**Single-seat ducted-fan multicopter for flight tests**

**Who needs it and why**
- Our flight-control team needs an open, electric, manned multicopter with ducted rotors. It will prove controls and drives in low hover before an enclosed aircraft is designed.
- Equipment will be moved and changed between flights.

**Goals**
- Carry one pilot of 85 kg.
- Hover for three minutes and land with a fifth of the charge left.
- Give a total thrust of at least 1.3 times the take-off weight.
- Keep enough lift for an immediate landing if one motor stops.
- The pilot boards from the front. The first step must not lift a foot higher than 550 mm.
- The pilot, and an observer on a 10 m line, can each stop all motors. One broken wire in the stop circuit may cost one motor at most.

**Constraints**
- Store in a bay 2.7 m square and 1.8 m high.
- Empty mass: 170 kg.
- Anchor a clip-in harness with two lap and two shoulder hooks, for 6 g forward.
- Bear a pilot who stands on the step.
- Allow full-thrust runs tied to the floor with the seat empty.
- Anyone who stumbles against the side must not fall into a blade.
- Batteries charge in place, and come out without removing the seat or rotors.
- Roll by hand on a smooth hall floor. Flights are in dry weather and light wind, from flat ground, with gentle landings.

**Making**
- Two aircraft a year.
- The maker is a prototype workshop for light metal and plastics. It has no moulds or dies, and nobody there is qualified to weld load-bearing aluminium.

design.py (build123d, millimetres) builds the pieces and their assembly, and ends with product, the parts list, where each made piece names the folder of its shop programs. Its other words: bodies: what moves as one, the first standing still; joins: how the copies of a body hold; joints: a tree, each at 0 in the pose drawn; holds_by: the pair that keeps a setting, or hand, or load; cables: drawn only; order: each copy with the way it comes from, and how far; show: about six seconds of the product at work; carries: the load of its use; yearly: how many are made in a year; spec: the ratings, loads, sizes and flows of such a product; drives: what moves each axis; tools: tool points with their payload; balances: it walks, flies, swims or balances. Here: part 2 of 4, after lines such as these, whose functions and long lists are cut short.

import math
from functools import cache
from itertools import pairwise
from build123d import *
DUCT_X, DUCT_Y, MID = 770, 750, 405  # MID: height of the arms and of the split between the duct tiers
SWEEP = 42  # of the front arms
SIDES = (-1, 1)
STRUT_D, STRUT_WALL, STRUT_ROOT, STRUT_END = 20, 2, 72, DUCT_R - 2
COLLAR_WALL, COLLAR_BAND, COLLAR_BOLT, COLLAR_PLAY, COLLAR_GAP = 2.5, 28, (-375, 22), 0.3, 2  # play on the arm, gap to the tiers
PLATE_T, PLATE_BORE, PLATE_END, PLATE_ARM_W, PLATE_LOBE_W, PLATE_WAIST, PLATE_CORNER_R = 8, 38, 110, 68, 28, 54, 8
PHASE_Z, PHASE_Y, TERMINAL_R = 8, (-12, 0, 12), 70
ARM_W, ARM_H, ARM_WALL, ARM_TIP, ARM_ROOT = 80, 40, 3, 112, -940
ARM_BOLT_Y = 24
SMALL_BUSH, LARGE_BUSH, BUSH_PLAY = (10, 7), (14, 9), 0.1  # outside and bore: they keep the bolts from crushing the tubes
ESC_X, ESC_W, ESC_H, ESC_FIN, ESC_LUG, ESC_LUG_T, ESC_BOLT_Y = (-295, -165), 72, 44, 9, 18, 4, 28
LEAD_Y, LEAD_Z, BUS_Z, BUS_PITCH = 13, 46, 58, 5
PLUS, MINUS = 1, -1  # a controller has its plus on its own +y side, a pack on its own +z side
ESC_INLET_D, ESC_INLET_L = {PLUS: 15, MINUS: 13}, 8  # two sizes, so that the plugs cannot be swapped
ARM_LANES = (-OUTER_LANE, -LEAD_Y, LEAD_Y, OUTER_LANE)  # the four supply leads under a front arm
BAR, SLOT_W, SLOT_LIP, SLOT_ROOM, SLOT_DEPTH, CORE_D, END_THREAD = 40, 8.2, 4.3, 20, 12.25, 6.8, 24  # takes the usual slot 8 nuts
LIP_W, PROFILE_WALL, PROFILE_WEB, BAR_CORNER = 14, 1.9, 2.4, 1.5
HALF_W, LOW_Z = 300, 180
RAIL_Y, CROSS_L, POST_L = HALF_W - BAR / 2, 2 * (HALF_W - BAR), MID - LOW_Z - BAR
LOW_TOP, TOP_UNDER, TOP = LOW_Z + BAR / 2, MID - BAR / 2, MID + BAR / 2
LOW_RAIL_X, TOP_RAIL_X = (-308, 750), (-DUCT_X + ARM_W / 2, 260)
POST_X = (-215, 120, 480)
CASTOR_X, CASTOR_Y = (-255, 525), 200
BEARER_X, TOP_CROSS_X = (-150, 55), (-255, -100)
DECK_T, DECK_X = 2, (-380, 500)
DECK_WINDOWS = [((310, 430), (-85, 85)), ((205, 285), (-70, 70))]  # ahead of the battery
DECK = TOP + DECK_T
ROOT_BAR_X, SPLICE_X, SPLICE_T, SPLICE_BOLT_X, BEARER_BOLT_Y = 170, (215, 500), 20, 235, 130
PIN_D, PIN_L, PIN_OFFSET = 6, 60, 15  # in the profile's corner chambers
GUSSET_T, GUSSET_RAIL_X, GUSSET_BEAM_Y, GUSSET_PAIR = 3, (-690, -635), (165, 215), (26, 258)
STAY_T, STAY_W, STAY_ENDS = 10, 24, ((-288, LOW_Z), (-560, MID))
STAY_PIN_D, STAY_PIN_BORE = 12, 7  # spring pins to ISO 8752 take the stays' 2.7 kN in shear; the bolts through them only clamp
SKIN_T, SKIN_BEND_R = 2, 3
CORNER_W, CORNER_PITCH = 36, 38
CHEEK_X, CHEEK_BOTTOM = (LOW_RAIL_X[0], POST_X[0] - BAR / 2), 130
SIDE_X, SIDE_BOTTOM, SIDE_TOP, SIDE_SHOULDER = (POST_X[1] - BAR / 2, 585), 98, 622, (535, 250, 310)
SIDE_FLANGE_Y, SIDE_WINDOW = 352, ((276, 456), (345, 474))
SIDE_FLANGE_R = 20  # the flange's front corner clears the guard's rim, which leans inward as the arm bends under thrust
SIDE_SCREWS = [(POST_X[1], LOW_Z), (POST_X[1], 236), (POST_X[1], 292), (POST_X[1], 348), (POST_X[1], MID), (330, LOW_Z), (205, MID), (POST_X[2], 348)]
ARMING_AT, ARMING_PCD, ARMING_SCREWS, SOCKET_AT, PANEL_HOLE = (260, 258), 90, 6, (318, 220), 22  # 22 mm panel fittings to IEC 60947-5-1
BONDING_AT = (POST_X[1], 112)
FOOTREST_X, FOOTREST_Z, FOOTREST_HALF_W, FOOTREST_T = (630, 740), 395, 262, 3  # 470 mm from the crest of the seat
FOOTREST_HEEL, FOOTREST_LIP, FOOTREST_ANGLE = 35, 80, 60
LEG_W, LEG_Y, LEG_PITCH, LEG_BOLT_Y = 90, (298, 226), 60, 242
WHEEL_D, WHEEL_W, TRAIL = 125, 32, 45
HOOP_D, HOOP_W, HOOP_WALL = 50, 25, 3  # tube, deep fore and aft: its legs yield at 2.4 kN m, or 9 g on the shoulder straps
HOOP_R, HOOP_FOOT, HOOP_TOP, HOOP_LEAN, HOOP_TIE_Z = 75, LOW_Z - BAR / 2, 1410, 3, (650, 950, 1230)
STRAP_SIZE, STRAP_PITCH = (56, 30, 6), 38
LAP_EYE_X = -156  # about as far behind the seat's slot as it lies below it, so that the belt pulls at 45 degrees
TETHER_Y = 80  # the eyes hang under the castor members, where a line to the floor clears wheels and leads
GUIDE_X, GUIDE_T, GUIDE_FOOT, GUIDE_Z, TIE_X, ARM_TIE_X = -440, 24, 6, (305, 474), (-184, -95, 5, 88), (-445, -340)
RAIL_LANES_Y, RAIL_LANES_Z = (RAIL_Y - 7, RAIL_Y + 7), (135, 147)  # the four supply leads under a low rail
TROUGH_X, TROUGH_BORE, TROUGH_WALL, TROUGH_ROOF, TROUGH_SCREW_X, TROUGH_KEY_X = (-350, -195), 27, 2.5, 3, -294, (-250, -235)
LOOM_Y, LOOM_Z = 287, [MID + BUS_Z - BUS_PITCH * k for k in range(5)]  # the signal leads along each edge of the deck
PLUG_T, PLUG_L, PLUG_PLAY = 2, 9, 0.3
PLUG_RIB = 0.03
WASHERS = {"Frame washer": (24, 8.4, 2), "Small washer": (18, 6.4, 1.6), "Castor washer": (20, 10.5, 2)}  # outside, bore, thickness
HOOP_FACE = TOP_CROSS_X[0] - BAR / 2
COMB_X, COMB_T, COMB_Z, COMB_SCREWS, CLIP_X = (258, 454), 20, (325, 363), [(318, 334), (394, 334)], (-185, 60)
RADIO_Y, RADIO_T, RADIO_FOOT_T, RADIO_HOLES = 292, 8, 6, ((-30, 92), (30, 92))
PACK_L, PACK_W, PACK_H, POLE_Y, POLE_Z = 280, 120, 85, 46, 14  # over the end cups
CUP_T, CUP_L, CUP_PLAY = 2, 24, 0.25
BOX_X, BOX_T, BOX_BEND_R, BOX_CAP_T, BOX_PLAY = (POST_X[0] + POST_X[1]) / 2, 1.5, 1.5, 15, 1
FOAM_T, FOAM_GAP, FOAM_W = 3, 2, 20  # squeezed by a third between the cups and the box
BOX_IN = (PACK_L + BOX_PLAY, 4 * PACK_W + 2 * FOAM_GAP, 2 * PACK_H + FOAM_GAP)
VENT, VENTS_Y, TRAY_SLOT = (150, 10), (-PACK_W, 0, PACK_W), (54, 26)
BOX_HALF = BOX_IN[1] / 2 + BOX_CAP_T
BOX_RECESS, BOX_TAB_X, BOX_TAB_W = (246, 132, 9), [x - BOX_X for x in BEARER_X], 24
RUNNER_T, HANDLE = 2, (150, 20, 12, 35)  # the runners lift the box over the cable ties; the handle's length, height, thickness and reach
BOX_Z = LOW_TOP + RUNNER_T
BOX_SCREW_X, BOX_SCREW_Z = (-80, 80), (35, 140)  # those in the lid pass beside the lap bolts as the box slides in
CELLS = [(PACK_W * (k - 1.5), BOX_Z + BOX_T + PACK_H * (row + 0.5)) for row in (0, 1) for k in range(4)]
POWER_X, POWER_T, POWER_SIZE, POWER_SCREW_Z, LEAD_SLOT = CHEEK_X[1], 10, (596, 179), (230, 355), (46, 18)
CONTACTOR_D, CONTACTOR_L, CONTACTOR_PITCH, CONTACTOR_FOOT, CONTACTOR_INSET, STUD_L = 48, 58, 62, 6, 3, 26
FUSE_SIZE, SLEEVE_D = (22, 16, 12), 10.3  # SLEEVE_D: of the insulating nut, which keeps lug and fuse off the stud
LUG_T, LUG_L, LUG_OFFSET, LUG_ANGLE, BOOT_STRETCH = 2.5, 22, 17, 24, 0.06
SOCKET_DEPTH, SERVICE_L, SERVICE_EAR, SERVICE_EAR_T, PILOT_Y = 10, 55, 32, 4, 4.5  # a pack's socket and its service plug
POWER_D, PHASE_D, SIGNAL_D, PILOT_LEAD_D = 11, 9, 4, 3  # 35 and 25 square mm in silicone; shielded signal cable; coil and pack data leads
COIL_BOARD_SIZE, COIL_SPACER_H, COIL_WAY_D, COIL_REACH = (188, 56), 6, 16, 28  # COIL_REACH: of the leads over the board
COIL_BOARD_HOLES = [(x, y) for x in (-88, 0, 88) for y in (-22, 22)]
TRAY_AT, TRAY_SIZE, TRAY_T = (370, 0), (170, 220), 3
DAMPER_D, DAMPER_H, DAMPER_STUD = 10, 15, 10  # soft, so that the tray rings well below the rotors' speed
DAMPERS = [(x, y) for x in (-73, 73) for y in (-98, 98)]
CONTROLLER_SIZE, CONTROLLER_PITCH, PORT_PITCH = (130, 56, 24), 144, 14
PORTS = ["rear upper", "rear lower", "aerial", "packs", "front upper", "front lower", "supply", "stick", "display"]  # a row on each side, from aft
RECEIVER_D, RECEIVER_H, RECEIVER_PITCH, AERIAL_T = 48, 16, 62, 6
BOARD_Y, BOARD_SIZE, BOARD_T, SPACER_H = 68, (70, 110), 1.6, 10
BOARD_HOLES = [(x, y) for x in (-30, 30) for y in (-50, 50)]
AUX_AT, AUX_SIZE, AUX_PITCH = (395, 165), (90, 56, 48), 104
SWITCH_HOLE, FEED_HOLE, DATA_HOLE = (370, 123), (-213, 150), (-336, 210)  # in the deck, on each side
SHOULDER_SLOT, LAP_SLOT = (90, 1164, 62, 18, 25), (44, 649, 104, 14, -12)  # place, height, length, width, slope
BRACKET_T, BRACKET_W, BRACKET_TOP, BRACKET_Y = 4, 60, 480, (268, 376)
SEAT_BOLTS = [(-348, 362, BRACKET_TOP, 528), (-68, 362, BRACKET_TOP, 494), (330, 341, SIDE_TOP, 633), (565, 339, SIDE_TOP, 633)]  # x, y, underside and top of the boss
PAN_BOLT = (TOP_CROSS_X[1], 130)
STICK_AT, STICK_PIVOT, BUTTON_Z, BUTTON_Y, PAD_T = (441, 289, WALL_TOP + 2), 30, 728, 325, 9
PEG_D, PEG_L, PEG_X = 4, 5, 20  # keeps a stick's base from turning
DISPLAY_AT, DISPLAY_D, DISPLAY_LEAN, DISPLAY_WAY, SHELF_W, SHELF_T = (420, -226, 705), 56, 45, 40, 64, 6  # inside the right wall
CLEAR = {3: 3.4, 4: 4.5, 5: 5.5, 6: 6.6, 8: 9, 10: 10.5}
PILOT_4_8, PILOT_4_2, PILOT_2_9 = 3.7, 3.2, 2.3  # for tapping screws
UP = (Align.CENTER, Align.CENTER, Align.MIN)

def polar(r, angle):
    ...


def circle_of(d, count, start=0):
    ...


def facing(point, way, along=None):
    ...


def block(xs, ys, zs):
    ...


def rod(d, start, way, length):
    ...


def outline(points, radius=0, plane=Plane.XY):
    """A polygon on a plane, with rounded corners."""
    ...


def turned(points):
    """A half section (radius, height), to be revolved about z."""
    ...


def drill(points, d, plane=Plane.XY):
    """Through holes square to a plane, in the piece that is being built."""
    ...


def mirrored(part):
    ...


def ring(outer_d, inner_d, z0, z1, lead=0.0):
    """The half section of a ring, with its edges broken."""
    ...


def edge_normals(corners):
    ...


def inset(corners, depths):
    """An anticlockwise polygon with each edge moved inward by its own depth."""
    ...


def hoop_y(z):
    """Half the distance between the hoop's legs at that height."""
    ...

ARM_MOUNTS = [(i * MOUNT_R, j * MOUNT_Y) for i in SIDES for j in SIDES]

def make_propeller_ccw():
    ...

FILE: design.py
def make_propeller_cw():
    return mirrored(make_propeller_ccw())


# ---- Arms
DUCTS = [Pos(DUCT_X, DUCT_Y, MID) * Rot(Z=90 - SWEEP), Pos(DUCT_X, -DUCT_Y, MID) * Rot(Z=SWEEP - 90), Pos(-DUCT_X, -DUCT_Y, MID) * Rot(Z=-90),
         Pos(-DUCT_X, DUCT_Y, MID) * Rot(Z=90)]
ESC_HOLES = [(x, way * ESC_BOLT_Y) for x in (ESC_X[0] - ESC_LUG / 2, ESC_X[1] + ESC_LUG / 2) for way in SIDES]
COLLAR_HOLES = [(COLLAR_BOLT[0], way * COLLAR_BOLT[1]) for way in SIDES]
ARM_COS, ARM_SIN = polar(1, 90 - SWEEP)
SPLICE_HOLES = [((RAIL_Y - DUCT_Y - y * ARM_COS) / ARM_SIN, y) for y in (-ARM_BOLT_Y, ARM_BOLT_Y)]  # in the left arm, under the splice bar
ROOT_HOLES = [((ROOT_BAR_X - DUCT_X + y * ARM_SIN) / ARM_COS, y) for y in (-ARM_BOLT_Y, ARM_BOLT_Y)]  # and over the root bar
TIP_HOLES = {6: ARM_MOUNTS + COLLAR_HOLES, 5: ESC_HOLES}  # by the size of the bolt
ARM_HOLES = {**TIP_HOLES, 8: SPLICE_HOLES + ROOT_HOLES}
GUSSET_PAIR_HOLES = [(way * GUSSET_PAIR[0], GUSSET_PAIR[1]) for way in SIDES]
BEAM_END = DUCT_Y + ARM_TIP
BEAM_HOLES = {d: [(way * (DUCT_Y + x), y) for way in SIDES for x, y in points] for d, points in TIP_HOLES.items()}
BEAM_HOLES[5] += [(way * y, x) for way in SIDES for x, y in GUSSET_PAIR_HOLES]
BEAM_HOLES[8] = [(way * y, 0) for way in SIDES for y in GUSSET_BEAM_Y]
BUSH_HOLE = {d: size[0] + BUSH_PLAY for d, size in ((5, SMALL_BUSH), (6, SMALL_BUSH), (8, LARGE_BUSH))}
BUSHES = {"Small bush": (*SMALL_BUSH, ARM_H - ARM_WALL), "Large bush": (*LARGE_BUSH, ARM_H - ARM_WALL), "Beam bush": (*LARGE_BUSH, ARM_W - ARM_WALL),
          "Hoop bush": (*LARGE_BUSH, HOOP_W - HOOP_WALL)}
BUSH_LEAD = 0.3


def at(frame, x, y, z=0):
    return tuple((frame * Pos(x, y, z)).position)


def arm_tube(x0, x1, holes):
    """Each bolt has a bush that goes in through the top wall and stands on the bottom one."""
    with BuildPart() as tube:
        with BuildSketch(Plane.YZ.offset(x0)):
            Rectangle(ARM_W, ARM_H)
            Rectangle(ARM_W - 2 * ARM_WALL, ARM_H - 2 * ARM_WALL, mode=Mode.SUBTRACT)
        extrude(amount=x1 - x0)
        for d, points in holes.items():
            drill(points, CLEAR[d])
            add([rod(BUSH_HOLE[d], (x, y, 0), (0, 0, 1), ARM_H) for x, y in points], mode=Mode.SUBTRACT)
    return tube.part


@cache
def make_front_arm_left():
    return arm_tube(ARM_ROOT, ARM_TIP, ARM_HOLES)


def make_front_arm_right():
    return mirrored(make_front_arm_left())


def make_rear_beam():
    """Its +y is aft."""
    with BuildPart() as beam:
        add(arm_tube(-BEAM_END, BEAM_END, BEAM_HOLES))
        drill([(way * RAIL_Y, 0) for way in SIDES], CLEAR[8], Plane.XZ)
        add([rod(BUSH_HOLE[8], (way * RAIL_Y, 0, 0), (0, 1, 0), ARM_W) for way in SIDES], mode=Mode.SUBTRACT)
    return beam.part


def bush(name):
    d, bore, length = BUSHES[name]
    with BuildPart() as tube:
        revolve(turned([(bore / 2, 0), (d / 2 - BUSH_LEAD, 0), (d / 2, BUSH_LEAD), (d / 2, length), (bore / 2, length)]), Axis.Z)
    return tube.part


def make_small_bush():
    return bush("Small bush")


def make_large_bush():
    return bush("Large bush")


def make_beam_bush():
    return bush("Beam bush")


def make_hoop_bush():
    return bush("Hoop bush")


def both_sides(points):
    return [(x, way * y) for way in SIDES for x, y in points]


SPLICE_BOLTS, ROOT_BOLTS = ([at(DUCTS[0], x, y)[:2] for x, y in holes] for holes in (SPLICE_HOLES, ROOT_HOLES))
SPLICE_BAR_HOLES = [SPLICE_BOLT_X, *(x for x, _ in SPLICE_BOLTS), POST_X[2]]


def make_splice_bar():
    """Carries the top rail on over a front arm, which lifts against it."""
    with BuildPart() as bar:
        with BuildSketch(Plane.YZ.offset(SPLICE_X[0])):
            Rectangle(BAR, SPLICE_T)
        extrude(amount=SPLICE_X[1] - SPLICE_X[0])
        drill([(x, 0) for x in SPLICE_BAR_HOLES], CLEAR[8])
    return bar.part


# ---- Frame members: lengths of 40 x 40 slotted profile along x, with the core tapped M8 where a screw enters an end
def quarters(points):
    return [(y * c - z * s, y * s + z * c) for c, s in ((1, 0), (0, 1), (-1, 0), (0, -1)) for y, z in points]


WEB_STEP = PROFILE_WEB / math.sqrt(2)
SLOT_SIDE = [(BAR / 2, SLOT_W / 2), (BAR / 2 - SLOT_LIP, SLOT_W / 2), (BAR / 2 - SLOT_LIP, LIP_W / 2), (BAR / 2 - PROFILE_WALL, LIP_W / 2),
             (BAR / 2 - PROFILE_WALL, SLOT_ROOM / 2), (SLOT_ROOM / 2 + WEB_STEP, SLOT_ROOM / 2), (BAR / 2 - SLOT_DEPTH, BAR / 2 - SLOT_DEPTH - WEB_STEP)]
PROFILE = quarters([(y, -z) for y, z in SLOT_SIDE] + SLOT_SIDE[::-1] + [(BAR / 2, BAR / 2 - BAR_CORNER), (BAR / 2 - BAR_CORNER, BAR / 2)])
CHAMBER = (PIN_OFFSET - PIN_D / 2 - 0.1, PIN_OFFSET + PIN_D / 2 + 0.1)
PROFILE_VOIDS = [[(i * y, j * z) for a, b in [CHAMBER] for y, z in ((a, a), (b, a), (b, b - 1), (b - 1, b), (a, b))] for i in SIDES for j in SIDES]
PINS = [(x + way * PIN_OFFSET, way * PIN_OFFSET) for x in CASTOR_X for way in SIDES]  # they keep the castor members from twisting
MEMBERS = {  # from, to, tapped ends, cross holes (place, height, diameter), upright holes (place, diameter)
    "low rail": (*LOW_RAIL_X, (), [*((x, 0, CLEAR[8]) for x in CASTOR_X + BEARER_X), (STAY_ENDS[0][0], 0, STAY_PIN_D), *((x, z, PIN_D) for x, z in PINS)],
                 [(x, CLEAR[8]) for x in POST_X]),
    "top rail": (*TOP_RAIL_X, (0,), [*((x, 0, CLEAR[8]) for x in TOP_CROSS_X), (STAY_ENDS[1][0], 0, STAY_PIN_D)],
                 [(x, CLEAR[8]) for x in (*GUSSET_RAIL_X, *POST_X[:2], LAP_EYE_X, ROOT_BAR_X, SPLICE_BOLT_X)]),
    "post": (0, POST_L, (0, 1), [], []),
    "cross member": (-CROSS_L / 2, CROSS_L / 2, (0, 1), [], []),
    "castor member": (-CROSS_L / 2, CROSS_L / 2, (0, 1), [], [(way * y, CLEAR[d]) for way in SIDES for y, d in ((CASTOR_Y, 10), (TETHER_Y, 8))]),
    "front bearer": (-HALF_W, HALF_W, (), [], [(way * y, CLEAR[8]) for way in SIDES for y in (BEARER_BOLT_Y, RAIL_Y)]),
    "root bar": (-HALF_W, HALF_W, (), [], [(way * y, CLEAR[8]) for way in SIDES for _, y in (*ROOT_BOLTS, (0, RAIL_Y))]),
}


def member(name):
    *ends, tapped, across, upright = MEMBERS[name]
    with BuildPart() as bar:
        with BuildSketch(Plane.YZ.offset(ends[0])):
            add(outline(PROFILE))
            add([outline(void) for void in PROFILE_VOIDS], mode=Mode.SUBTRACT)
            Circle(CORE_D / 2, mode=Mode.SUBTRACT)
        extrude(amount=ends[1] - ends[0])
        for end in tapped:
            add(rod(8, (ends[end], 0, 0), (1 - 2 * end, 0, 0), END_THREAD), mode=Mode.SUBTRACT)
        for x, z, d in across:
            drill([(x, z)], d, Plane.XZ)
        for x, d in upright:
            drill([(x, 0)], d)
    return bar.part


def make_low_rail():
    return member("low rail")


def make_top_rail():
    return member("top rail")


def make_post():
    return member("post")


def make_cross_member():
    return member("cross member")


def make_castor_member():
    return member("castor member")


def make_front_bearer():
    return member("front bearer")


def make_root_bar():
    """Hangs under the top rails; the roots of the front arms press down on it."""
    return member("root bar")


def on_leg(way, z):
    """The middle of a leg of the hoop at that height: x runs forward, z square out of the leg's outer side."""
    across, up = polar(1, HOOP_LEAN)
    return facing((0, way * hoop_y(z), z), (0, way * across, up), (1, 0, 0))


SHOULDER_SEATS = [on_leg(way, SHOULDER_SLOT[1]) for way in SIDES]
CROWN = HOOP_TOP + HOOP_R + HOOP_W / 2
RECEIVER_HOLES = [(0, way * RECEIVER_PITCH / 2) for way in SIDES]


def make_hoop():
    """The roll bar inside the seat back, in the plane x = 0. It is clamped to the frame, and drilled only for the shoulder eyes, on its neutral axis."""
    foot = hoop_y(HOOP_FOOT)
    knee_y, knee_z = polar(HOOP_R, HOOP_LEAN)
    with BuildPart() as hoop:
        with BuildLine(Plane.YZ) as path:
            Line((-foot, HOOP_FOOT), (-knee_y, HOOP_TOP + knee_z))
            ThreePointArc((-knee_y, HOOP_TOP + knee_z), (0, HOOP_TOP + HOOP_R), (knee_y, HOOP_TOP + knee_z))
            Line((knee_y, HOOP_TOP + knee_z), (foot, HOOP_FOOT))
        with BuildSketch(Plane((0, -foot, HOOP_FOOT), x_dir=(1, 0, 0), z_dir=(0, *polar(1, 90 - HOOP_LEAN)))):
            Rectangle(HOOP_D, HOOP_W)
            Rectangle(HOOP_D - 2 * HOOP_WALL, HOOP_W - 2 * HOOP_WALL, mode=Mode.SUBTRACT)
        sweep(path=path.wire())
        for d, start in ((CLEAR[8], -HOOP_W), (BUSH_HOLE[8], 0)):
            add([rod(d, (0, 0, start), (0, 0, 1), HOOP_W).moved(seat) for seat in SHOULDER_SEATS], mode=Mode.SUBTRACT)
    return hoop.part


def make_hoop_strap():
    """Clamps a leg of the hoop against a cross member."""
    with BuildPart() as strap:
        with BuildSketch():
            RectangleRounded(*STRAP_SIZE[:2], 5)
        extrude(amount=STRAP_SIZE[2])
        drill([(way * STRAP_PITCH / 2, 0) for way in SIDES], CLEAR[6])
    return strap.part


def make_aerial_saddle():
    """Glued on the crown of the hoop, z = 0: it holds the satellite receiver over the pilot's head, a metre from the supply leads."""
    half = RECEIVER_PITCH / 2 + 7
    with BuildPart() as saddle:
        add(block((1 - HOOP_D / 2, HOOP_D / 2 - 1), (-half, half), (-HOOP_W, AERIAL_T)))
        add(rod(2 * (CROWN - HOOP_TOP), (-HOOP_D, 0, HOOP_TOP - CROWN), (1, 0, 0), 2 * HOOP_D), mode=Mode.SUBTRACT)
        add([rod(PILOT_2_9, (x, y, AERIAL_T), (0, 0, -1), 8) for x, y in RECEIVER_HOLES], mode=Mode.SUBTRACT)
    return saddle.part


# ---- Plates
OVER_SPLICE = both_sides([(SPLICE_BOLT_X, RAIL_Y), *SPLICE_BOLTS])
OVER_ROOT_BAR = both_sides([*ROOT_BOLTS, (ROOT_BAR_X, RAIL_Y)])
OVER_BEARER = both_sides([(POST_X[2], BEARER_BOLT_Y)])
POSTS = both_sides([(x, RAIL_Y) for x in POST_X])
BRACKET_SCREWS = both_sides([(x, RAIL_Y) for x, *_ in SEAT_BOLTS[:2]])
DAMPER_HOLES = [(TRAY_AT[0] + x, y) for x, y in DAMPERS]
AUX_HOLES = both_sides([(AUX_AT[0] + way * AUX_PITCH / 2, AUX_AT[1]) for way in SIDES])
LAP_EYES = both_sides([(LAP_EYE_X, RAIL_Y)])
WIRE_HOLES, WIRE_HOLE_D = both_sides([SWITCH_HOLE, FEED_HOLE, DATA_HOLE]), 16


def make_deck():
    """Ties the top of the frame together, backs the hoop's legs, and is the fire barrier between battery and seat."""
    (x0, x1), notch_x, notch_y = DECK_X, HOOP_FACE + 0.2, hoop_y(HOOP_FOOT) + HOOP_W
    half = [(x1, HALF_W), (x0, HALF_W), (x0, notch_y), (notch_x, notch_y)]
    with BuildPart() as deck:
        extrude(outline([(x, -y) for x, y in half[::-1]] + half, 6), amount=DECK_T)
        for xs, ys in DECK_WINDOWS:
            extrude(outline([(xs[0], ys[0]), (xs[1], ys[0]), (xs[1], ys[1]), (xs[0], ys[1])], 15), amount=DECK_T, mode=Mode.SUBTRACT)
        drill(OVER_SPLICE + OVER_ROOT_BAR + OVER_BEARER + POSTS + LAP_EYES, CLEAR[8])
        drill(BRACKET_SCREWS + both_sides([PAN_BOLT]), CLEAR[6])
        drill(WIRE_HOLES, WIRE_HOLE_D)
        drill(DAMPER_HOLES + AUX_HOLES, CLEAR[4])
    return deck.part


GUSSET_BOLTS = [(0, y) for y in GUSSET_BEAM_Y] + [(x + DUCT_X, RAIL_Y) for x in GUSSET_RAIL_X]


def make_gusset():
    """Joins the rear beam, which lies along x = 0, to a top rail."""
    inner, front = GUSSET_BEAM_Y[0] - 20, GUSSET_RAIL_X[1] + DUCT_X + 20
    with BuildPart() as gusset:
        extrude(outline([(-ARM_W / 2, inner), (ARM_W / 2, inner), (front, HALF_W - BAR), (front, HALF_W), (-ARM_W / 2, HALF_W)], 6), amount=GUSSET_T / 2,
                both=True)
        drill(GUSSET_BOLTS, CLEAR[8])
        drill(GUSSET_PAIR_HOLES, CLEAR[5])
    return gusset.part


STAY_L = math.dist(*STAY_ENDS)
STAY_HOLES = [(way * STAY_L / 2, 0) for way in SIDES]


def make_tail_stay():
    with BuildPart() as stay:
        with BuildSketch():
            SlotCenterToCenter(STAY_L, STAY_W)
        extrude(amount=STAY_T / 2, both=True)
        drill(STAY_HOLES, STAY_PIN_D)
    return stay.part


def make_cheek():
    """Shields the contactors from the side; its y is the height."""
    (x0, x1) = CHEEK_X
    with BuildPart() as cheek:
        extrude(outline([(x0, CHEEK_BOTTOM), (x1, CHEEK_BOTTOM), (x1, TOP), (x0, TOP)], 5), amount=SKIN_T / 2, both=True)
        drill([(TOP_CROSS_X[0], z) for z in (LOW_Z, MID)], CLEAR[8])
        drill(STAY_ENDS[:1], CLEAR[6])
    return cheek.part


def make_corner_plate():
    """Keeps a rear post from turning on its screw."""
    with BuildPart() as plate:
        with BuildSketch():
            RectangleRounded(CORNER_W, CORNER_PITCH + CORNER_W, 3)
        extrude(amount=SKIN_T)
        drill([(0, way * CORNER_PITCH / 2) for way in SIDES], CLEAR[6])
    return plate.part


def bent(points, thick, radius, plane):
    """The section of a bent strip whose middle runs through these points."""
    line = [Vector(p) for p in points]
    normals = edge_normals(line)[:-1]
    mitres = [normals[0], *((m + n) / (1 + m.dot(n)) for m, n in pairwise(normals)), normals[-1]]
    left, right = ([p + m * (way * thick / 2) for p, m in zip(line, mitres)] for way in (1, -1))
    face = outline([(p.X, p.Y) for p in right + left[::-1]])
    for k in range(1, len(line) - 1):
        inner, outer = (left[k], right[k]) if normals[k - 1].cross(normals[k]).Z > 0 else (right[k], left[k])
        for corner, r in ((inner, radius), (outer, radius + thick)):
            face = face.fillet_2d(r, [face.vertices().sort_by_distance(corner)[0]])
    return plane * face


ARMING_HOLES = [(ARMING_AT[0] + x, ARMING_AT[1] + z) for x, z in circle_of(ARMING_PCD, ARMING_SCREWS)]
SIDE_HOLES = {CLEAR[4]: COMB_SCREWS, CLEAR[6]: SIDE_SCREWS, CLEAR[8]: [(CASTOR_X[1], LOW_Z)], PANEL_HOLE + 0.6: [SOCKET_AT]}
SWITCH_HOLES = {CLEAR[5]: [*ARMING_HOLES, BONDING_AT], PANEL_HOLE + 0.6: [ARMING_AT, SOCKET_AT]}


def side_blank(top):
    """The side plate's outline and window in x and height, up to that height."""
    (x0, x1), (rear_z, knee_x, flange_x), ((w0, w1), (z0, z1)) = SIDE_X, SIDE_SHOULDER, SIDE_WINDOW
    shoulder = SIDE_TOP - 17
    edge = outline([(x0, SIDE_BOTTOM), (x1, SIDE_BOTTOM), (x1, top), (flange_x, top), (flange_x, shoulder), (knee_x, shoulder), (x0, rear_z)])
    edge = edge.fillet_2d(5, [v for v in edge.vertices() if v.Y < top - 1])
    return edge - outline([(w0, z0), (w1, z0), (w1, z1), (w0, z1)], 12)


def side_plate(holes):
    """The right one. Its top is bent outward to carry the seat."""
    web_y, bend_z = -HALF_W - SKIN_T / 2, SIDE_TOP - SKIN_T - SKIN_BEND_R
    with BuildPart() as plate:
        extrude(Plane.XZ.offset(HALF_W) * side_blank(bend_z), amount=SKIN_T, dir=(0, -1, 0))
        flange = [(web_y, bend_z - 2), (web_y, SIDE_TOP - SKIN_T / 2), (-SIDE_FLANGE_Y, SIDE_TOP - SKIN_T / 2)]
        extrude(bent(flange, SKIN_T, SKIN_BEND_R, Plane.YZ.offset(SIDE_SHOULDER[2])), amount=SIDE_X[1] - SIDE_SHOULDER[2], dir=(1, 0, 0))
        fillet(plate.edges().filter_by(Axis.Z).group_by(Axis.Y)[0].sort_by(Axis.X)[-1], SIDE_FLANGE_R)
        for d, points in holes.items():
            drill(points, d, Plane.XZ)
        drill([(x, -y) for x, y, *_ in SEAT_BOLTS[2:]], CLEAR[6])
    return plate.part


def make_side_plate_right():
    return side_plate(SIDE_HOLES | SWITCH_HOLES)


def make_side_plate_left():
    return mirrored(side_plate(SIDE_HOLES))


BRACKET_LINE = [(BRACKET_Y[0], DECK + BRACKET_T / 2), (HALF_W - BRACKET_T / 2, DECK + BRACKET_T / 2), (HALF_W - BRACKET_T / 2, BRACKET_TOP - BRACKET_T / 2),
                (BRACKET_Y[1], BRACKET_TOP - BRACKET_T / 2)]


def make_seat_bracket():
    with BuildPart() as bracket:
        extrude(bent(BRACKET_LINE, BRACKET_T, BRACKET_T, Plane.YZ), amount=BRACKET_W / 2, both=True)
        drill([(0, RAIL_Y), (0, SEAT_BOLTS[0][1])], CLEAR[6])
    return bracket.part


LEG_X = sum(FOOTREST_X) / 2
FOOTREST_HOLES = both_sides([(LEG_X + way * LEG_PITCH / 2, LEG_BOLT_Y) for way in SIDES])
TOE, FOOTREST_CORNER_R = polar(FOOTREST_LIP, FOOTREST_ANGLE), 12
FOOTREST_LINE = [(FOOTREST_X[0], FOOTREST_HEEL), *((x, FOOTREST_T / 2) for x in FOOTREST_X), (FOOTREST_X[1] + TOE[0], FOOTREST_T / 2 + TOE[1])]


def make_footrest():
    """Heel stop and toe board stiffen it to bear a pilot who stands on it."""
    with BuildPart() as rest:
        extrude(bent(FOOTREST_LINE, FOOTREST_T, FOOTREST_T, Plane.XZ), amount=FOOTREST_HALF_W, both=True)
        fillet([e for e in rest.edges() if abs(e.length - FOOTREST_T) < 0.01 and e.center().Z > FOOTREST_HEEL - 1], FOOTREST_CORNER_R)
        drill(FOOTREST_HOLES, CLEAR[6])
    return rest.part


LEG_LINE = [(y, z) for ys, z in (((LEG_Y[0], FOOTREST_HALF_W), LOW_TOP + FOOTREST_T / 2), ((FOOTREST_HALF_W, LEG_Y[1]), FOOTREST_Z - FOOTREST_T / 2)) for y in ys]


def make_footrest_leg():
    """Stands on the left low rail."""
    with BuildPart() as leg:
        extrude(bent(LEG_LINE, FOOTREST_T, FOOTREST_T, Plane.YZ), amount=LEG_W / 2, both=True)
        drill([(way * LEG_PITCH / 2, y) for way in SIDES for y in (RAIL_Y, LEG_BOLT_Y)], CLEAR[6])
    return leg.part


def make_lead_trough():
    """Screwed under a low rail, z = 0: it carries the supply leads past the rear castor."""
    (x0, x1), half, depth = TROUGH_X, TROUGH_BORE / 2, LOW_Z - BAR / 2 - RAIL_LANES_Z[0] + POWER_D / 2 + 0.5
    with BuildPart() as trough:
        with BuildSketch(Plane.YZ.offset(x0)):
            add(outline([(-half - TROUGH_WALL, -depth - TROUGH_WALL), (half + TROUGH_WALL, -depth - TROUGH_WALL), (half + TROUGH_WALL, 0), (-half - TROUGH_WALL, 0)], 1))
            add(outline([(-half, -depth), (half, -depth), (half, -TROUGH_ROOF), (-half, -TROUGH_ROOF)], 2), mode=Mode.SUBTRACT)
        extrude(amount=x1 - x0)
        add(block((TROUGH_KEY_X[1], x1 + 1), (-half, half), (-TROUGH_ROOF - 3, 1)), mode=Mode.SUBTRACT)
        add(block(TROUGH_KEY_X, (0.2 - SLOT_W / 2, SLOT_W / 2 - 0.2), (-1, 1.5)))
        drill([(TROUGH_SCREW_X, 0)], CLEAR[6])
        add(rod(12, (TROUGH_SCREW_X, 0, -depth + 1), (0, 0, -1), 5), mode=Mode.SUBTRACT)
    return trough.part


OUTER_LEADS = (CELLS[3][0] - CONTACTOR_INSET - polar(LUG_OFFSET, LUG_ANGLE)[0], CELLS[3][0] + POLE_Y)


def make_cable_guide():
    """Slides over the left top rail and is screwed to it, with eyes for the leads to the tail."""
    (low, high), outer, (inner_y, outer_y), row_z = GUIDE_Z, HALF_W + GUIDE_FOOT, OUTER_LEADS, CELLS[4][1]
    comb = [(outer - 1, low), (outer - 1, high + 4), (LOOM_Y - 16, high + 4), (LOOM_Y - 16, TOP_UNDER), (inner_y - 14, TOP_UNDER - 9), (inner_y - 14, low - 2),
            (outer_y + 14, low - 2), (outer_y + 14, 343), (RAIL_Y - 5, 343)]
    with BuildPart() as guide:
        extrude(outline(comb, 2, Plane.YZ), amount=4, both=True)
        add(block((-9, 9), (HALF_W - BAR - 0.3, HALF_W), (TOP_UNDER - 0.3, TOP + 0.3)), mode=Mode.SUBTRACT)
        extrude(outline([(-GUIDE_T / 2, low - 1), (GUIDE_T / 2, low - 1), (GUIDE_T / 2, high + 5), (-GUIDE_T / 2, high + 5)], 5, Plane.XZ.offset(-HALF_W)),
                amount=outer - HALF_W, dir=(0, 1, 0))
        with BuildSketch(Plane.YZ):
            with Locations(*[(y, row_z) for y in OUTER_LEADS]):
                SlotCenterToCenter(2 * POLE_Z, 15, rotation=90)
            with Locations((LOOM_Y, LOOM_Z[1])):
                Circle(10)
        extrude(amount=9, both=True, mode=Mode.SUBTRACT)
        add(rod(CLEAR[6], (0, RAIL_Y, MID), (0, 1, 0), BAR), mode=Mode.SUBTRACT)
    return guide.part


@cache
def make_lead_comb_left():
    """Grips the supply leads where they leave through the side plate, and holds them off its edge."""
    with BuildPart() as comb:
        add(block(COMB_X, (HALF_W - COMB_T, HALF_W), COMB_Z))
        add([rod(POWER_D + 0.4, at(DUCTS[0], ARM_ROOT, lane, -LEAD_Z), (ARM_COS, ARM_SIN, 0), -ARM_ROOT) for lane in ARM_LANES], mode=Mode.SUBTRACT)
        add([rod(PILOT_4_2, (x, HALF_W, z), (0, -1, 0), 16) for x, z in COMB_SCREWS], mode=Mode.SUBTRACT)
    return comb.part


def make_lead_comb_right():
    return mirrored(make_lead_comb_left())


def make_lead_clip():
    """Stands on the deck; the signal leads go in through its slit."""
    top = LOOM_Z[0] - DECK + 7
    with BuildPart() as clip:
        with BuildSketch(Plane.YZ):
            Rectangle(11, top, align=(Align.CENTER, Align.MIN))
            with Locations((0, LOOM_Z[2] - DECK)):
                SlotCenterToCenter(LOOM_Z[0] - LOOM_Z[-1], SIGNAL_D + 0.6, rotation=90, mode=Mode.SUBTRACT)
            with Locations((0, top)):
                Rectangle(SIGNAL_D - 1, 12, mode=Mode.SUBTRACT)
        extrude(amount=10, both=True)
        add(block((-10, 10), (-5.5, 12), (0, 3)))
    return clip.part


def make_radio_bracket():
    """Stands on the right gusset, astride the leads; z = 0 is its foot."""
    half = [(48, 0), (82, 45), (86, 95), (62, 108), (62, 118)]
    with BuildPart() as bracket:
        with BuildSketch(Plane.XZ.offset(RADIO_Y)):
            add(outline([(-x, z) for x, z in half[::-1]] + half, 3))
            with Locations((-28, 118), (28, 118)):
                Circle(15)
        extrude(amount=RADIO_T)
        add(block((-40, 40), (-RADIO_Y - 1, -GUSSET_PAIR[1] + 11), (0, RADIO_FOOT_T)))
        extrude(outline([(-24, RADIO_FOOT_T + 1), (24, RADIO_FOOT_T + 1), (24, 48), (-24, 48)], 6, Plane.XZ.offset(RADIO_Y)), amount=RADIO_T,
                mode=Mode.SUBTRACT)
        drill([(x, -y) for x, y in GUSSET_PAIR_HOLES], CLEAR[5])
        drill(RADIO_HOLES, CLEAR[4], Plane.XZ)
    return bracket.part


# ---- Battery box, about the middle of its floor
BOX_SCREW_Y = BOX_HALF - BOX_CAP_T / 2
BOX_WALL_HOLES = [(way * BOX_SCREW_Y, z) for way in SIDES for z in BOX_SCREW_Z]
BOX_LID_HOLES = both_sides([(x, BOX_SCREW_Y) for x in BOX_SCREW_X])
BOX_TAB_HOLES = both_sides([(x, RAIL_Y) for x in BOX_TAB_X])
BOX_TOP, BOX_TAB_END = BOX_T + BOX_IN[2], RAIL_Y + 11
POLES_AT = [(y + math.copysign(POLE_Y, y), z) for y, z in CELLS]
BOX_LINE = [(way * (BOX_IN[0] + BOX_T) / 2, z) for way, z in ((-1, BOX_TOP), (-1, BOX_T / 2), (1, BOX_T / 2), (1, BOX_TOP))]


def make_battery_tray():
    """Air rises through its floor, between the packs and out of the lid; the leads' slots are wider than those of the cups."""
    with BuildPart() as tray:
        extrude(bent(BOX_LINE, BOX_T, BOX_BEND_R, Plane.XZ), amount=BOX_HALF, both=True)
        with BuildSketch(), Locations(*[(x, 0) for x in BOX_TAB_X]):
            RectangleRounded(BOX_TAB_W, 2 * BOX_TAB_END, 5)
        extrude(amount=BOX_T)
        with BuildSketch(), Locations(*[(0, y) for y in VENTS_Y]):
            SlotOverall(*VENT)
        extrude(amount=BOX_T, mode=Mode.SUBTRACT)
        with BuildSketch(Plane.YZ), Locations(*[(y, z - BOX_Z) for y, z in POLES_AT]):
            SlotOverall(*TRAY_SLOT, rotation=90)
        extrude(amount=-PACK_L, mode=Mode.SUBTRACT)
        drill(BOX_TAB_HOLES, CLEAR[6])
        drill(BOX_WALL_HOLES, CLEAR[4], Plane.YZ)
    return tray.part


def make_battery_lid():
    with BuildPart() as lid:
        with BuildSketch():
            RectangleRounded(BOX_IN[0] + 2 * BOX_T, 2 * BOX_HALF, 2)
            with Locations(*[(0, y) for y in VENTS_Y]):
                SlotOverall(*VENT, mode=Mode.SUBTRACT)
        extrude(amount=BOX_T)
        drill(BOX_LID_HOLES, CLEAR[4])
    return lid.part


def make_battery_end():
    """The right one, with its sunken field."""
    (width, height, depth), face, centre = BOX_RECESS, Plane.XZ.offset(BOX_HALF), BOX_T + BOX_IN[2] / 2
    with BuildPart() as end:
        with BuildSketch(face), Locations((0, centre)):
            RectangleRounded(BOX_IN[0], BOX_IN[2], 2)
        extrude(amount=-BOX_CAP_T)
        for sink in (0, depth):
            with BuildSketch(face.offset(-sink)), Locations((0, centre)):
                RectangleRounded(width - 2 * sink, height - 2 * sink, 12 - sink)
        loft(mode=Mode.SUBTRACT)
        add([rod(PILOT_4_2, (way * BOX_IN[0] / 2, -BOX_SCREW_Y, z), (-way, 0, 0), 16) for way in SIDES for z in BOX_SCREW_Z], mode=Mode.SUBTRACT)
        add([rod(PILOT_4_2, (x, -BOX_SCREW_Y, BOX_TOP), (0, 0, -1), 16) for x in BOX_SCREW_X], mode=Mode.SUBTRACT)
    return end.part


def make_handle_end():
    """The left one, by which the box is slid along its runners."""
    length, height, thick, reach = HANDLE
    with BuildPart() as end:
        add(make_battery_end().rotate(Axis.Z, 180))
        with BuildSketch(Plane.XY.offset(BOX_T + BOX_IN[2] / 2)):
            floor, top = BOX_HALF - BOX_RECESS[2] - 1, BOX_HALF + reach
            grip = outline([(-length / 2, floor), (length / 2, floor), (length / 2, top), (-length / 2, top)])
            add(grip.fillet_2d(thick, grip.vertices().group_by(Axis.Y)[-1]))
            add(outline([(way * (length / 2 - height), y) for way, y in ((-1, floor - 9), (1, floor - 9), (1, top - thick), (-1, top - thick))], 6), mode=Mode.SUBTRACT)
        extrude(amount=height / 2, both=True)
    return end.part

def make_box_runner():
    """Lies on a bearer and a low rail, with a ramp at each end."""
    with BuildPart() as runner:
        extrude(outline([(10, 0), (HALF_W, 0), (HALF_W, RUNNER_T / 2), (BOX_TAB_END + 1, RUNNER_T), (18, RUNNER_T), (10, RUNNER_T / 2)], plane=Plane.YZ),
                amount=BOX_TAB_W / 2, both=True)
        drill([(0, RAIL_Y)], CLEAR[6])
    return runner.part


PACK_SIZE = (PACK_L - 2 * CUP_T, PACK_W - 2 * (CUP_T + CUP_PLAY), PACK_H - 2 * (CUP_T + CUP_PLAY))


def make_pack_cup():
    """One on each end keeps a pack off the metal and off its neighbours, with room to swell; x = 0 is its back."""
    with BuildPart() as cup:
        with BuildSketch(Plane.YZ):
            RectangleRounded(PACK_W, PACK_H, CUP_T)
            with Locations((POLE_Y, 0)):
                SlotOverall(*LEAD_SLOT, rotation=90, mode=Mode.SUBTRACT)
            with Locations((-12, 0)):
                RectangleRounded(74, 56, 8, mode=Mode.SUBTRACT)
        extrude(amount=CUP_L)
        chamfer(cup.faces().sort_by(Axis.X)[0].outer_wire().edges(), 1)
        with BuildSketch(Plane.YZ.offset(CUP_T)):
            Rectangle(PACK_W - 2 * CUP_T, PACK_H - 2 * CUP_T)
        extrude(amount=CUP_L, mode=Mode.SUBTRACT)
    return cup.part


# ---- Power panel: its x is the aircraft's -y, its y the height over its middle, its z points aft
POWER_Z = (LOW_Z + MID) / 2
POWER_SLOTS = [(-y, z - POWER_Z) for y, z in POLES_AT]
POWER_HOLES = [(way * RAIL_Y, z - POWER_Z) for way in SIDES for z in POWER_SCREW_Z]
CONTACTORS_AT = [(math.copysign(CONTACTOR_INSET, y) - y, z - POWER_Z) for y, z in CELLS]
CONTACTOR_HOLES = [(x, y + way * CONTACTOR_PITCH / 2) for x, y in CONTACTORS_AT for way in SIDES]
SERVICE_HOLES = [(x, y - math.copysign(SERVICE_EAR, x)) for x, y in POWER_SLOTS]
COIL_BOARD_Z = BOX_Z + BOX_T + PACK_H
COIL_SPACER_HOLES = [(x, y + COIL_BOARD_Z - POWER_Z) for x, y in COIL_BOARD_HOLES]


def make_power_panel():
    with BuildPart() as panel:
        with BuildSketch():
            RectangleRounded(*POWER_SIZE, 6)
            with Locations(*POWER_SLOTS):
                SlotOverall(*LEAD_SLOT, rotation=90, mode=Mode.SUBTRACT)
        extrude(amount=POWER_T)
        drill(POWER_HOLES, CLEAR[6])
        drill(CONTACTORS_AT, COIL_WAY_D)
        drill(CONTACTOR_HOLES + SERVICE_HOLES, 5)
        drill(COIL_SPACER_HOLES, 3)
    return panel.part


def make_coil_board():
    with BuildPart() as board:
        Box(*COIL_BOARD_SIZE, BOARD_T, align=UP)
        drill(COIL_BOARD_HOLES, 3.2)
    return board.part


# ---- Avionics
UNIT_HOLES = [(way * CONTROLLER_PITCH / 2, 0) for way in SIDES]
SPACER_HOLES, SPACER_D = [(y, way * BOARD_Y + x) for way in SIDES for x, y in BOARD_HOLES], 4.2


def make_avionics_tray():
    with BuildPart() as tray:
        with BuildSketch():
            RectangleRounded(*TRAY_SIZE, 10)
        extrude(amount=TRAY_T)
        drill(DAMPERS, CLEAR[4])
        drill(UNIT_HOLES, 3)
        drill(SPACER_HOLES, SPACER_D)
    return tray.part


def make_interlock_board():
    with BuildPart() as board:
        Box(*BOARD_SIZE, BOARD_T, align=UP)
        drill(BOARD_HOLES, 3.2)
    return board.part


# ---- Bought units, their shapes
def plug_socket(point, way, size=(10, 7, 5)):
    """A keyed socket that stands on a face, in the unit that is being built."""
    place = facing(point, way)
    add(block((-size[0] / 2, size[0] / 2), (-size[1] / 2, size[1] / 2), (-1, size[2])).moved(place))
    keyed = [(-size[0] / 2 + 1, -size[1] / 2 + 1), (size[0] / 2 - 1, -size[1] / 2 + 1), (size[0] / 2 - 1, size[1] / 2 - 2), (size[0] / 2 - 2, size[1] / 2 - 1),
             (-size[0] / 2 + 1, size[1] / 2 - 1)]
    add(Solid.extrude(outline(keyed), (0, 0, size[2])).moved(place), mode=Mode.SUBTRACT)


def make_speed_controller():
    (x0, x1), base = ESC_X, ARM_H / 2
    with BuildPart() as esc:
        extrude(outline([(-ESC_W / 2, base), (ESC_W / 2, base), (ESC_W / 2, base + ESC_H), (-ESC_W / 2, base + ESC_H)], 3, Plane.YZ.offset(x0)), amount=x1 - x0)
        add(block((x0 - ESC_LUG, x1 + ESC_LUG), (-ESC_W / 2 + 1, ESC_W / 2 - 1), (base, base + ESC_LUG_T)))
        add([block((x0 + 4, x1 - 4), (y - 1.2, y + 1.2), (base + ESC_H - 1, base + ESC_H + ESC_FIN)) for y in range(-30, 31, 10)])
        add([rod(d, (x0, pole * LEAD_Y, LEAD_Z), (-1, 0, 0), ESC_INLET_L) for pole, d in ESC_INLET_D.items()])
        add([rod(10, (x1, y, base + PLATE_T + PHASE_Z), (1, 0, 0), 8) for y in PHASE_Y])
        plug_socket((x0, 0, BUS_Z), (-1, 0, 0), (7, 7, 5))
        drill(ESC_HOLES, CLEAR[5])
    return esc.part


PACK_END, PANEL_BACK = BOX_X - PACK_SIZE[0] / 2 + SOCKET_DEPTH, POWER_X - POWER_T  # the floor of the packs' sockets, and the panel's aft face


def plug_nose(plane):
    """The section of a service plug and its socket, keyed beside the plus pole."""
    with BuildSketch(plane) as nose:
        SlotOverall(LEAD_SLOT[0] - 2, LEAD_SLOT[1] - 2, rotation=90)
        with Locations((LEAD_SLOT[1] / 2 - 1, POLE_Z / 2)):
            Rectangle(4, 3, mode=Mode.SUBTRACT)
    return nose.sketch


def make_battery_pack():
    with BuildPart() as pack:
        Box(*PACK_SIZE)
        chamfer(pack.edges(), 2.5)
        extrude(plug_nose(Plane.YZ.shift_origin((0, POLE_Y, 0)).offset(-PACK_SIZE[0] / 2)), amount=SOCKET_DEPTH, mode=Mode.SUBTRACT)
    return pack.part


def make_service_plug():
    """Reaches through the power panel, x = 0, into a pack. Pulled by its lugs, it leaves that rail dead, and the socket free for the charger's plug."""
    high, wide = LEAD_SLOT
    with BuildPart() as plug:
        extrude(plug_nose(Plane.YZ), amount=PACK_END - PANEL_BACK)
        for x, length, top, bottom in ((0, SERVICE_L, high / 2, high / 2), (0, SERVICE_EAR_T, SERVICE_EAR + 7, high / 2),
                                       (6 - SERVICE_L, 6, high / 2 + 3, high / 2 + 3)):
            extrude(outline([(-wide / 2, -bottom), (wide / 2, -bottom), (wide / 2, top), (-wide / 2, top)], 4, Plane.YZ.offset(x)), amount=-length)
        drill([(0, SERVICE_EAR)], CLEAR[5], Plane.YZ)
        drill([(0, pole * POLE_Z) for pole in (PLUS, MINUS)], POWER_D + 0.2, Plane.YZ)
    return plug.part


def make_contactor():
    """The socket of its coil looks through the panel."""
    with BuildPart() as contactor:
        with BuildSketch():
            SlotCenterToCenter(CONTACTOR_PITCH - 8, 20, rotation=90)
        extrude(amount=CONTACTOR_FOOT)
        Cylinder(CONTACTOR_D / 2, CONTACTOR_L, align=UP)
        add([rod(8, (0, way * POLE_Z, CONTACTOR_L), (0, 0, 1), STUD_L) for way in SIDES])
        plug_socket((0, 0, 0), (0, 0, -1), (7, 7, POWER_T))
        drill([(0, way * CONTACTOR_PITCH / 2) for way in SIDES], CLEAR[5])
    return contactor.part


def make_fuse():
    """Conducts from the lug on its top face to the contactor's terminal under it."""
    with BuildPart() as fuse:
        with BuildSketch():
            RectangleRounded(*FUSE_SIZE[:2], 4)
        extrude(amount=FUSE_SIZE[2])
        drill([(0, 0)], CLEAR[10])
    return fuse.part


def lug(bore):
    with BuildPart() as piece:
        with BuildSketch():
            Circle(9)
            Rectangle(LUG_OFFSET, POWER_D, align=(Align.MIN, Align.CENTER))
        extrude(amount=LUG_T)
        add(rod(POWER_D + 2, (LUG_OFFSET, 0, 0), (0, 0, 1), LUG_L))
        drill([(0, 0)], bore)
    return piece.part


def make_cable_lug():
    return lug(8.4)


def make_fuse_lug():
    return lug(CLEAR[10])


def make_insulating_nut():
    """Its thread is moulded into an insulating body, whose flange bears on the lug and whose sleeve goes down through lug and fuse."""
    flats, high, _ = NUTS[8]
    with BuildPart() as nut:
        revolve(turned([(0, -FUSE_SIZE[2]), (SLEEVE_D / 2, -FUSE_SIZE[2]), (SLEEVE_D / 2, 0), (8.5, 0), (8.5, 3), (0, 3)]), Axis.Z)
        with BuildSketch(Plane.XY.offset(3)):
            RegularPolygon(flats / 2, 6, major_radius=False)
        extrude(amount=high)
        drill([(0, 0)], 8)
    return nut.part


LUG_X, LUG_Y = polar(LUG_OFFSET, LUG_ANGLE)[0], POLE_Z - polar(LUG_OFFSET, LUG_ANGLE)[1]  # of the barrels, on a contactor


def make_terminal_cap():
    """Stretched over the end of a contactor, z = 0: it covers the fuse, both studs and both lugs."""
    r, top = CONTACTOR_D / 2, STUD_L + 2
    neck = (1 - BOOT_STRETCH) * r
    with BuildPart() as cap:
        revolve(turned([(0, top), (r + 0.3, top), (r + 0.3, -2), (neck, -4), (neck, -16), (r + 2.5, -16), (r + 2.5, top + 1), (r + 1, top + 2.5),
                        (0, top + 2.5)]), Axis.Z)
        for y, d in ((-LUG_Y, (1 - BOOT_STRETCH) * (POWER_D + 2)), (LUG_Y, POWER_D + 0.4)):
            add(rod(d, (LUG_X, y, top - 1), (0, 0, 1), 5), mode=Mode.SUBTRACT)
    return cap.part


def foam_strip(length):
    with BuildPart() as strip:
        Box(FOAM_W, length, FOAM_T, align=UP)
    return strip.part


def make_lid_foam():
    return foam_strip(4 * PACK_W - 10)


def make_end_foam():
    return foam_strip(2 * PACK_H - 10)


AXLE = (TRAIL, 0, WHEEL_D / 2 - (LOW_Z - BAR / 2))
STEM_L = 55


def make_castor_stem():
    with BuildPart() as stem:
        revolve(turned([(0, -24), (13, -24), (13, -20.1), (9, -20.1), (9, -8), (32, -8), (32, 0), (5, 0), (5, STEM_L), (0, STEM_L)]), Axis.Z)
    return stem.part


def make_castor_fork():
    """With the pedal of its lock, released."""
    with BuildPart() as fork:
        revolve(ring(66, 18.1, -20, -8.1), Axis.Z)
        add(block((25, 54), (-13, 13), (-22, -18)))
        for way in SIDES:
            leg = [(-26, -10), (26, -10), (TRAIL + 16, AXLE[2] + 4), (TRAIL + 8, AXLE[2] - 16), (TRAIL - 14, AXLE[2] - 12)]
            extrude(outline(leg, 5, Plane.XZ.offset(way * (WHEEL_W / 2 + 1.6))), amount=1.5, both=True)
        add(rod(12, (TRAIL, -WHEEL_W / 2 - 8, AXLE[2]), (0, 1, 0), WHEEL_W + 16))
    return fork.part


def make_castor_wheel():
    r, w = WHEEL_D / 2, WHEEL_W / 2
    half = [(6.05, w), (14, w), (17, 6), (r - 18, 6), (r - 15, w - 2), (r - 5, w - 2), (r, w - 7)]
    with BuildPart() as wheel:
        revolve(turned([(x, -z) for x, z in half] + half[::-1]), Axis.Z)
    return wheel.part


def make_eye_nut():
    with BuildPart() as eye:
        revolve(turned([(0, 0), (10, 0), (10, 4), (7, 8.5), (0, 8.5)]), Axis.Z)
        with Locations(Plane.XZ * Pos(0, 19)):
            Torus(14, 4)
        add(rod(8, (0, 0, 0), (0, 0, 1), 12), mode=Mode.SUBTRACT)
    return eye.part


def make_stay_pin():
    with BuildPart() as pin:
        revolve(ring(STAY_PIN_D, STAY_PIN_BORE, 0, BAR + STAY_T, 0.5), Axis.Z)
    return pin.part


def make_slot_nut():
    """z = 0 is the profile's face, x runs along its slot."""
    half = [(5.5, -SLOT_LIP - 5), (7, -SLOT_LIP - 3), (7, -SLOT_LIP), (SLOT_W / 2 - 0.15, -SLOT_LIP), (SLOT_W / 2 - 0.15, -0.5)]
    with BuildPart() as nut:
        extrude(outline([(-y, z) for y, z in half[::-1]] + half, plane=Plane.YZ), amount=10, both=True)
        drill([(0, 0)], 6)
    return nut.part


def cable_tie(half):
    """Drawn round a member and its leads: half is one side of the loop, from below."""
    loop = [Vector(y, z) for y, z in half] + [Vector(-y, z) for y, z in half[::-1]]
    side, top = half[2]
    with BuildPart() as tie:
        extrude(outline([(p.X, p.Y) for p in inset(loop, [-1.4] * len(loop))], plane=Plane.YZ), amount=3.5, both=True)
        add(block((-4, 4), (side + 1, side + 7), (top - 8, top + 1)))
        extrude(outline([(p.X, p.Y) for p in loop], plane=Plane.YZ), amount=6, both=True, mode=Mode.SUBTRACT)
    return tie.part


def make_rail_tie():
    return cable_tie([(14, RAIL_LANES_Z[0] - LOW_Z - 6), (BAR / 2, -BAR / 2), (BAR / 2, BAR / 2)])


def make_arm_tie():
    return cable_tie([(LEAD_Y + 4, -LEAD_Z - 6), (ARM_W / 2, -ARM_H / 2), (ARM_W / 2, ARM_H / 2), (LEAD_Y + 4, LEAD_Z + 6), (BUS_PITCH + 3, BUS_Z + 2.5)])


def make_hoop_tie():
    return cable_tie([(HOOP_D / 2, -HOOP_W / 2), (HOOP_D / 2, HOOP_W / 2), (HOOP_D / 2 - 1.5, HOOP_W / 2 + SIGNAL_D + 0.3)])


def round_plug(d, wall):
    """z = 0 is the tube's end."""
    r, rib = d / 2 - wall - PLUG_PLAY, d / 2 - wall + PLUG_RIB
    with BuildPart() as plug:
        revolve(turned([(0, 0), (r - 2, 0), (r - 2, -PLUG_L), (r - 0.5, -PLUG_L), (rib, -6), (rib, -4), (r, -4), (r, 0), (d / 2, 0), (d / 2 - 1, PLUG_T),
                        (0, PLUG_T)]), Axis.Z)
    return plug.part


def make_strut_plug():
    return round_plug(STRUT_D, STRUT_WALL)


def square_plug(width, height, wall):
    with BuildPart() as plug:
        with BuildSketch():
            RectangleRounded(width, height, 1)
        extrude(amount=PLUG_T)
        for top, length, proud in ((0, PLUG_L, -PLUG_PLAY), (-4, 2, PLUG_RIB)):
            with BuildSketch(Plane.XY.offset(top)):
                RectangleRounded(width - 2 * (wall - proud), height - 2 * (wall - proud), 1)
                Rectangle(width - 2 * wall - 4, height - 2 * wall - 4, mode=Mode.SUBTRACT)
            extrude(amount=-length)
    return plug.part


def make_hoop_plug():
    return square_plug(HOOP_D, HOOP_W, HOOP_WALL)


def make_arm_plug():
    return square_plug(ARM_W, ARM_H, ARM_WALL)


def make_washer(name):
    d, bore, thick = WASHERS[name]
    with BuildPart() as washer:
        revolve(ring(d, bore, 0, thick), Axis.Z)
    return washer.part


def make_grommet():
    with BuildPart() as grommet:
        r = WIRE_HOLE_D / 2
        revolve(turned([(r - 2.5, -3), (r - 0.5, -3), (r + 0.8, -1), (r + 0.8, 0), (r, 0), (r, DECK_T), (r + 3, DECK_T), (r + 3, DECK_T + 2),
                        (r - 2.5, DECK_T + 2)]), Axis.Z)
    return grommet.part


def make_damper():
    with BuildPart() as damper:
        revolve(turned([(0, -DAMPER_STUD), (2, -DAMPER_STUD), (2, 0), (DAMPER_D / 2, 0), (DAMPER_D / 2, DAMPER_H), (2, DAMPER_H), (2, DAMPER_H - 7),
                        (0, DAMPER_H - 7)]), Axis.Z)
    return damper.part


def lugs(pitch, d, angle=0):
    """A foot with a screw hole at each end, in the unit that is being built."""
    add(block((-pitch / 2 - d - 2, pitch / 2 + d + 2), (-d - 2, d + 2), (0, 3)).rotate(Axis.Z, angle))
    drill([polar(way * pitch / 2, angle) for way in SIDES], CLEAR[d])


def port_at(name, way):
    return PORT_PITCH * (PORTS.index(name) - len(PORTS) // 2), way * CONTROLLER_SIZE[1] / 4, CONTROLLER_SIZE[2]


def make_flight_controller():
    with BuildPart() as controller:
        with BuildSketch():
            RectangleRounded(*CONTROLLER_SIZE[:2], 5)
        extrude(amount=CONTROLLER_SIZE[2])
        lugs(CONTROLLER_PITCH, 3)
        for name in PORTS:
            for way in SIDES:
                plug_socket(port_at(name, way), (0, 0, 1))
    return controller.part


def make_satellite_receiver():
    with BuildPart() as receiver:
        Cylinder(RECEIVER_D / 2, RECEIVER_H, align=UP)
        fillet(receiver.edges().sort_by(Axis.Z)[-1], 4)
        lugs(RECEIVER_PITCH, 3, 90)
        plug_socket((-RECEIVER_D / 2, 0, RECEIVER_H / 2), (-1, 0, 0), (7, 7, 5))
    return receiver.part


def make_display():
    """z = 0 is the front of the panel."""
    r = DISPLAY_D / 2
    with BuildPart() as display:
        revolve(turned([(0, -16), (PANEL_HOLE / 2, -16), (PANEL_HOLE / 2, 0), (r, 0), (r, 11), (r - 1, 12), (r - 3, 12), (r - 4, 10), (0, 10)]), Axis.Z)
    return display.part


def make_radio():
    """z = 0 is its back."""
    with BuildPart() as radio:
        Box(76, 40, 20, align=UP)
        add([rod(9, (x, -20, 10), (0, -1, 0), 16) for x in (-14, 14)])
        plug_socket((38, 0, 10), (1, 0, 0), (7, 7, 5))
        add([rod(4, (x, 0, 0), (0, 0, 1), 9) for x, _ in RADIO_HOLES], mode=Mode.SUBTRACT)
    return radio.part


def make_avionics_battery():
    with BuildPart() as battery:
        with BuildSketch():
            RectangleRounded(*AUX_SIZE[:2], 6)
        extrude(amount=AUX_SIZE[2])
        lugs(AUX_PITCH, 4)
        plug_socket((0, 0, AUX_SIZE[2]), (0, 0, 1))
    return battery.part


def make_arming_switch():
    """z = 0 is the back of the panel."""
    with BuildPart() as switch:
        revolve(turned([(0, -48), (28, -48), (28, -7), (ARMING_PCD / 2 + 7, -7), (ARMING_PCD / 2 + 7, 0), (PANEL_HOLE / 2, 0), (PANEL_HOLE / 2, 9), (0, 9)]),
                Axis.Z)
        add(block((-1.5, 1.5), (-5, 5), (5, 10)), mode=Mode.SUBTRACT)
        drill(circle_of(ARMING_PCD, ARMING_SCREWS), 5)
    return switch.part


def make_panel_socket():
    """z = 0 is the front of the panel."""
    with BuildPart() as socket:
        revolve(turned([(0, -24), (PANEL_HOLE / 2, -24), (PANEL_HOLE / 2, 0), (17, 0), (17, 3), (12, 3), (12, 12), (8, 12), (8, 2), (0, 2)]), Axis.Z)
    return socket.part


def make_bridging_plug():
    """Closes both cut-off loops at the socket while the ground line is away; a ratchet keeps it from turning out."""
    with BuildPart() as bridge:
        revolve(turned([(0, 2.5), (8, 2.5), (8, 12), (11, 12), (11, 17), (10, 18), (0, 18)]), Axis.Z)
    return bridge.part


def make_cut_off_button():
    """Sunk in its guard ring; z = 0 is the front of the panel."""
    with BuildPart() as button:
        revolve(turned([(0, -22), (PANEL_HOLE / 2, -22), (PANEL_HOLE / 2, 0), (16, 0), (16, 7), (12.5, 7), (12.5, 2), (11, 2), (11, 5), (0, 5.5)]), Axis.Z)
    return button.part


def make_panel_nut():
    with BuildPart() as nut:
        with BuildSketch():
            RegularPolygon(12.5, 6, major_radius=False)
            Circle(PANEL_HOLE / 2, mode=Mode.SUBTRACT)
        extrude(amount=4)
    return nut.part


def make_stick_base():
    with BuildPart() as base:
        revolve(turned([(0, -16), (PANEL_HOLE / 2, -16), (PANEL_HOLE / 2, 0), (30, 0), (31, 8), (26, 18), (27, 23), (21, 34), (22, 39), (18, 50), (15, 50),
                        (8, STICK_PIVOT + 4), (0, STICK_PIVOT + 4)]), Axis.Z)
        add(rod(PEG_D, (PEG_X, 0, 1), (0, 0, -1), PEG_L + 1))
        with Locations((0, 0, STICK_PIVOT)):
            Sphere(13.05, mode=Mode.SUBTRACT)
    return base.part


# Sections of a grip: forward, up, lean, half depth, half width
GRIP = [(0, 28, 0, 21, 19), (1, 40, 4, 16, 14), (6, 66, 14, 18, 15), (17, 95, 28, 18, 15), (35, 120, 45, 23, 19), (57, 136, 62, 22, 19), (73, 142, 72, 11, 11)]


def make_stick_grip():
    """About its pivot."""
    with BuildPart() as grip:
        for x, z, lean, depth, width in GRIP:
            with BuildSketch(Plane((x, 0, z)).rotated((0, lean, 0))):
                Ellipse(depth, width)
        loft()
        Cylinder(5.5, GRIP[0][1] + 4, align=UP)
        Sphere(13)
    return grip.part


# ---- Standard parts
HEADS = {"ISO4762": {3: (5.5, 3), 4: (7, 4), 5: (8.5, 5), 6: (10, 6), 8: (13, 8)}, "ISO7380": {4: (7.6, 2.2), 5: (9.5, 2.75), 6: (10.5, 3.3), 8: (14, 4.4)},
         "ISO7045": {3: (5.6, 2.4)},
         "ISO10642": {6: (13.4, 3.7)}, "TAPPING": {2.9: (5.5, 2.4), 4.2: (8, 3.5), 4.8: (9.1, 4)}}
NUTS = {4: (7, 3.2, 5), 5: (8, 4.7, 6.2), 6: (10, 5.2, 7), 8: (13, 6.8, 9.2), 10: (16, 8.4, 11.4)}
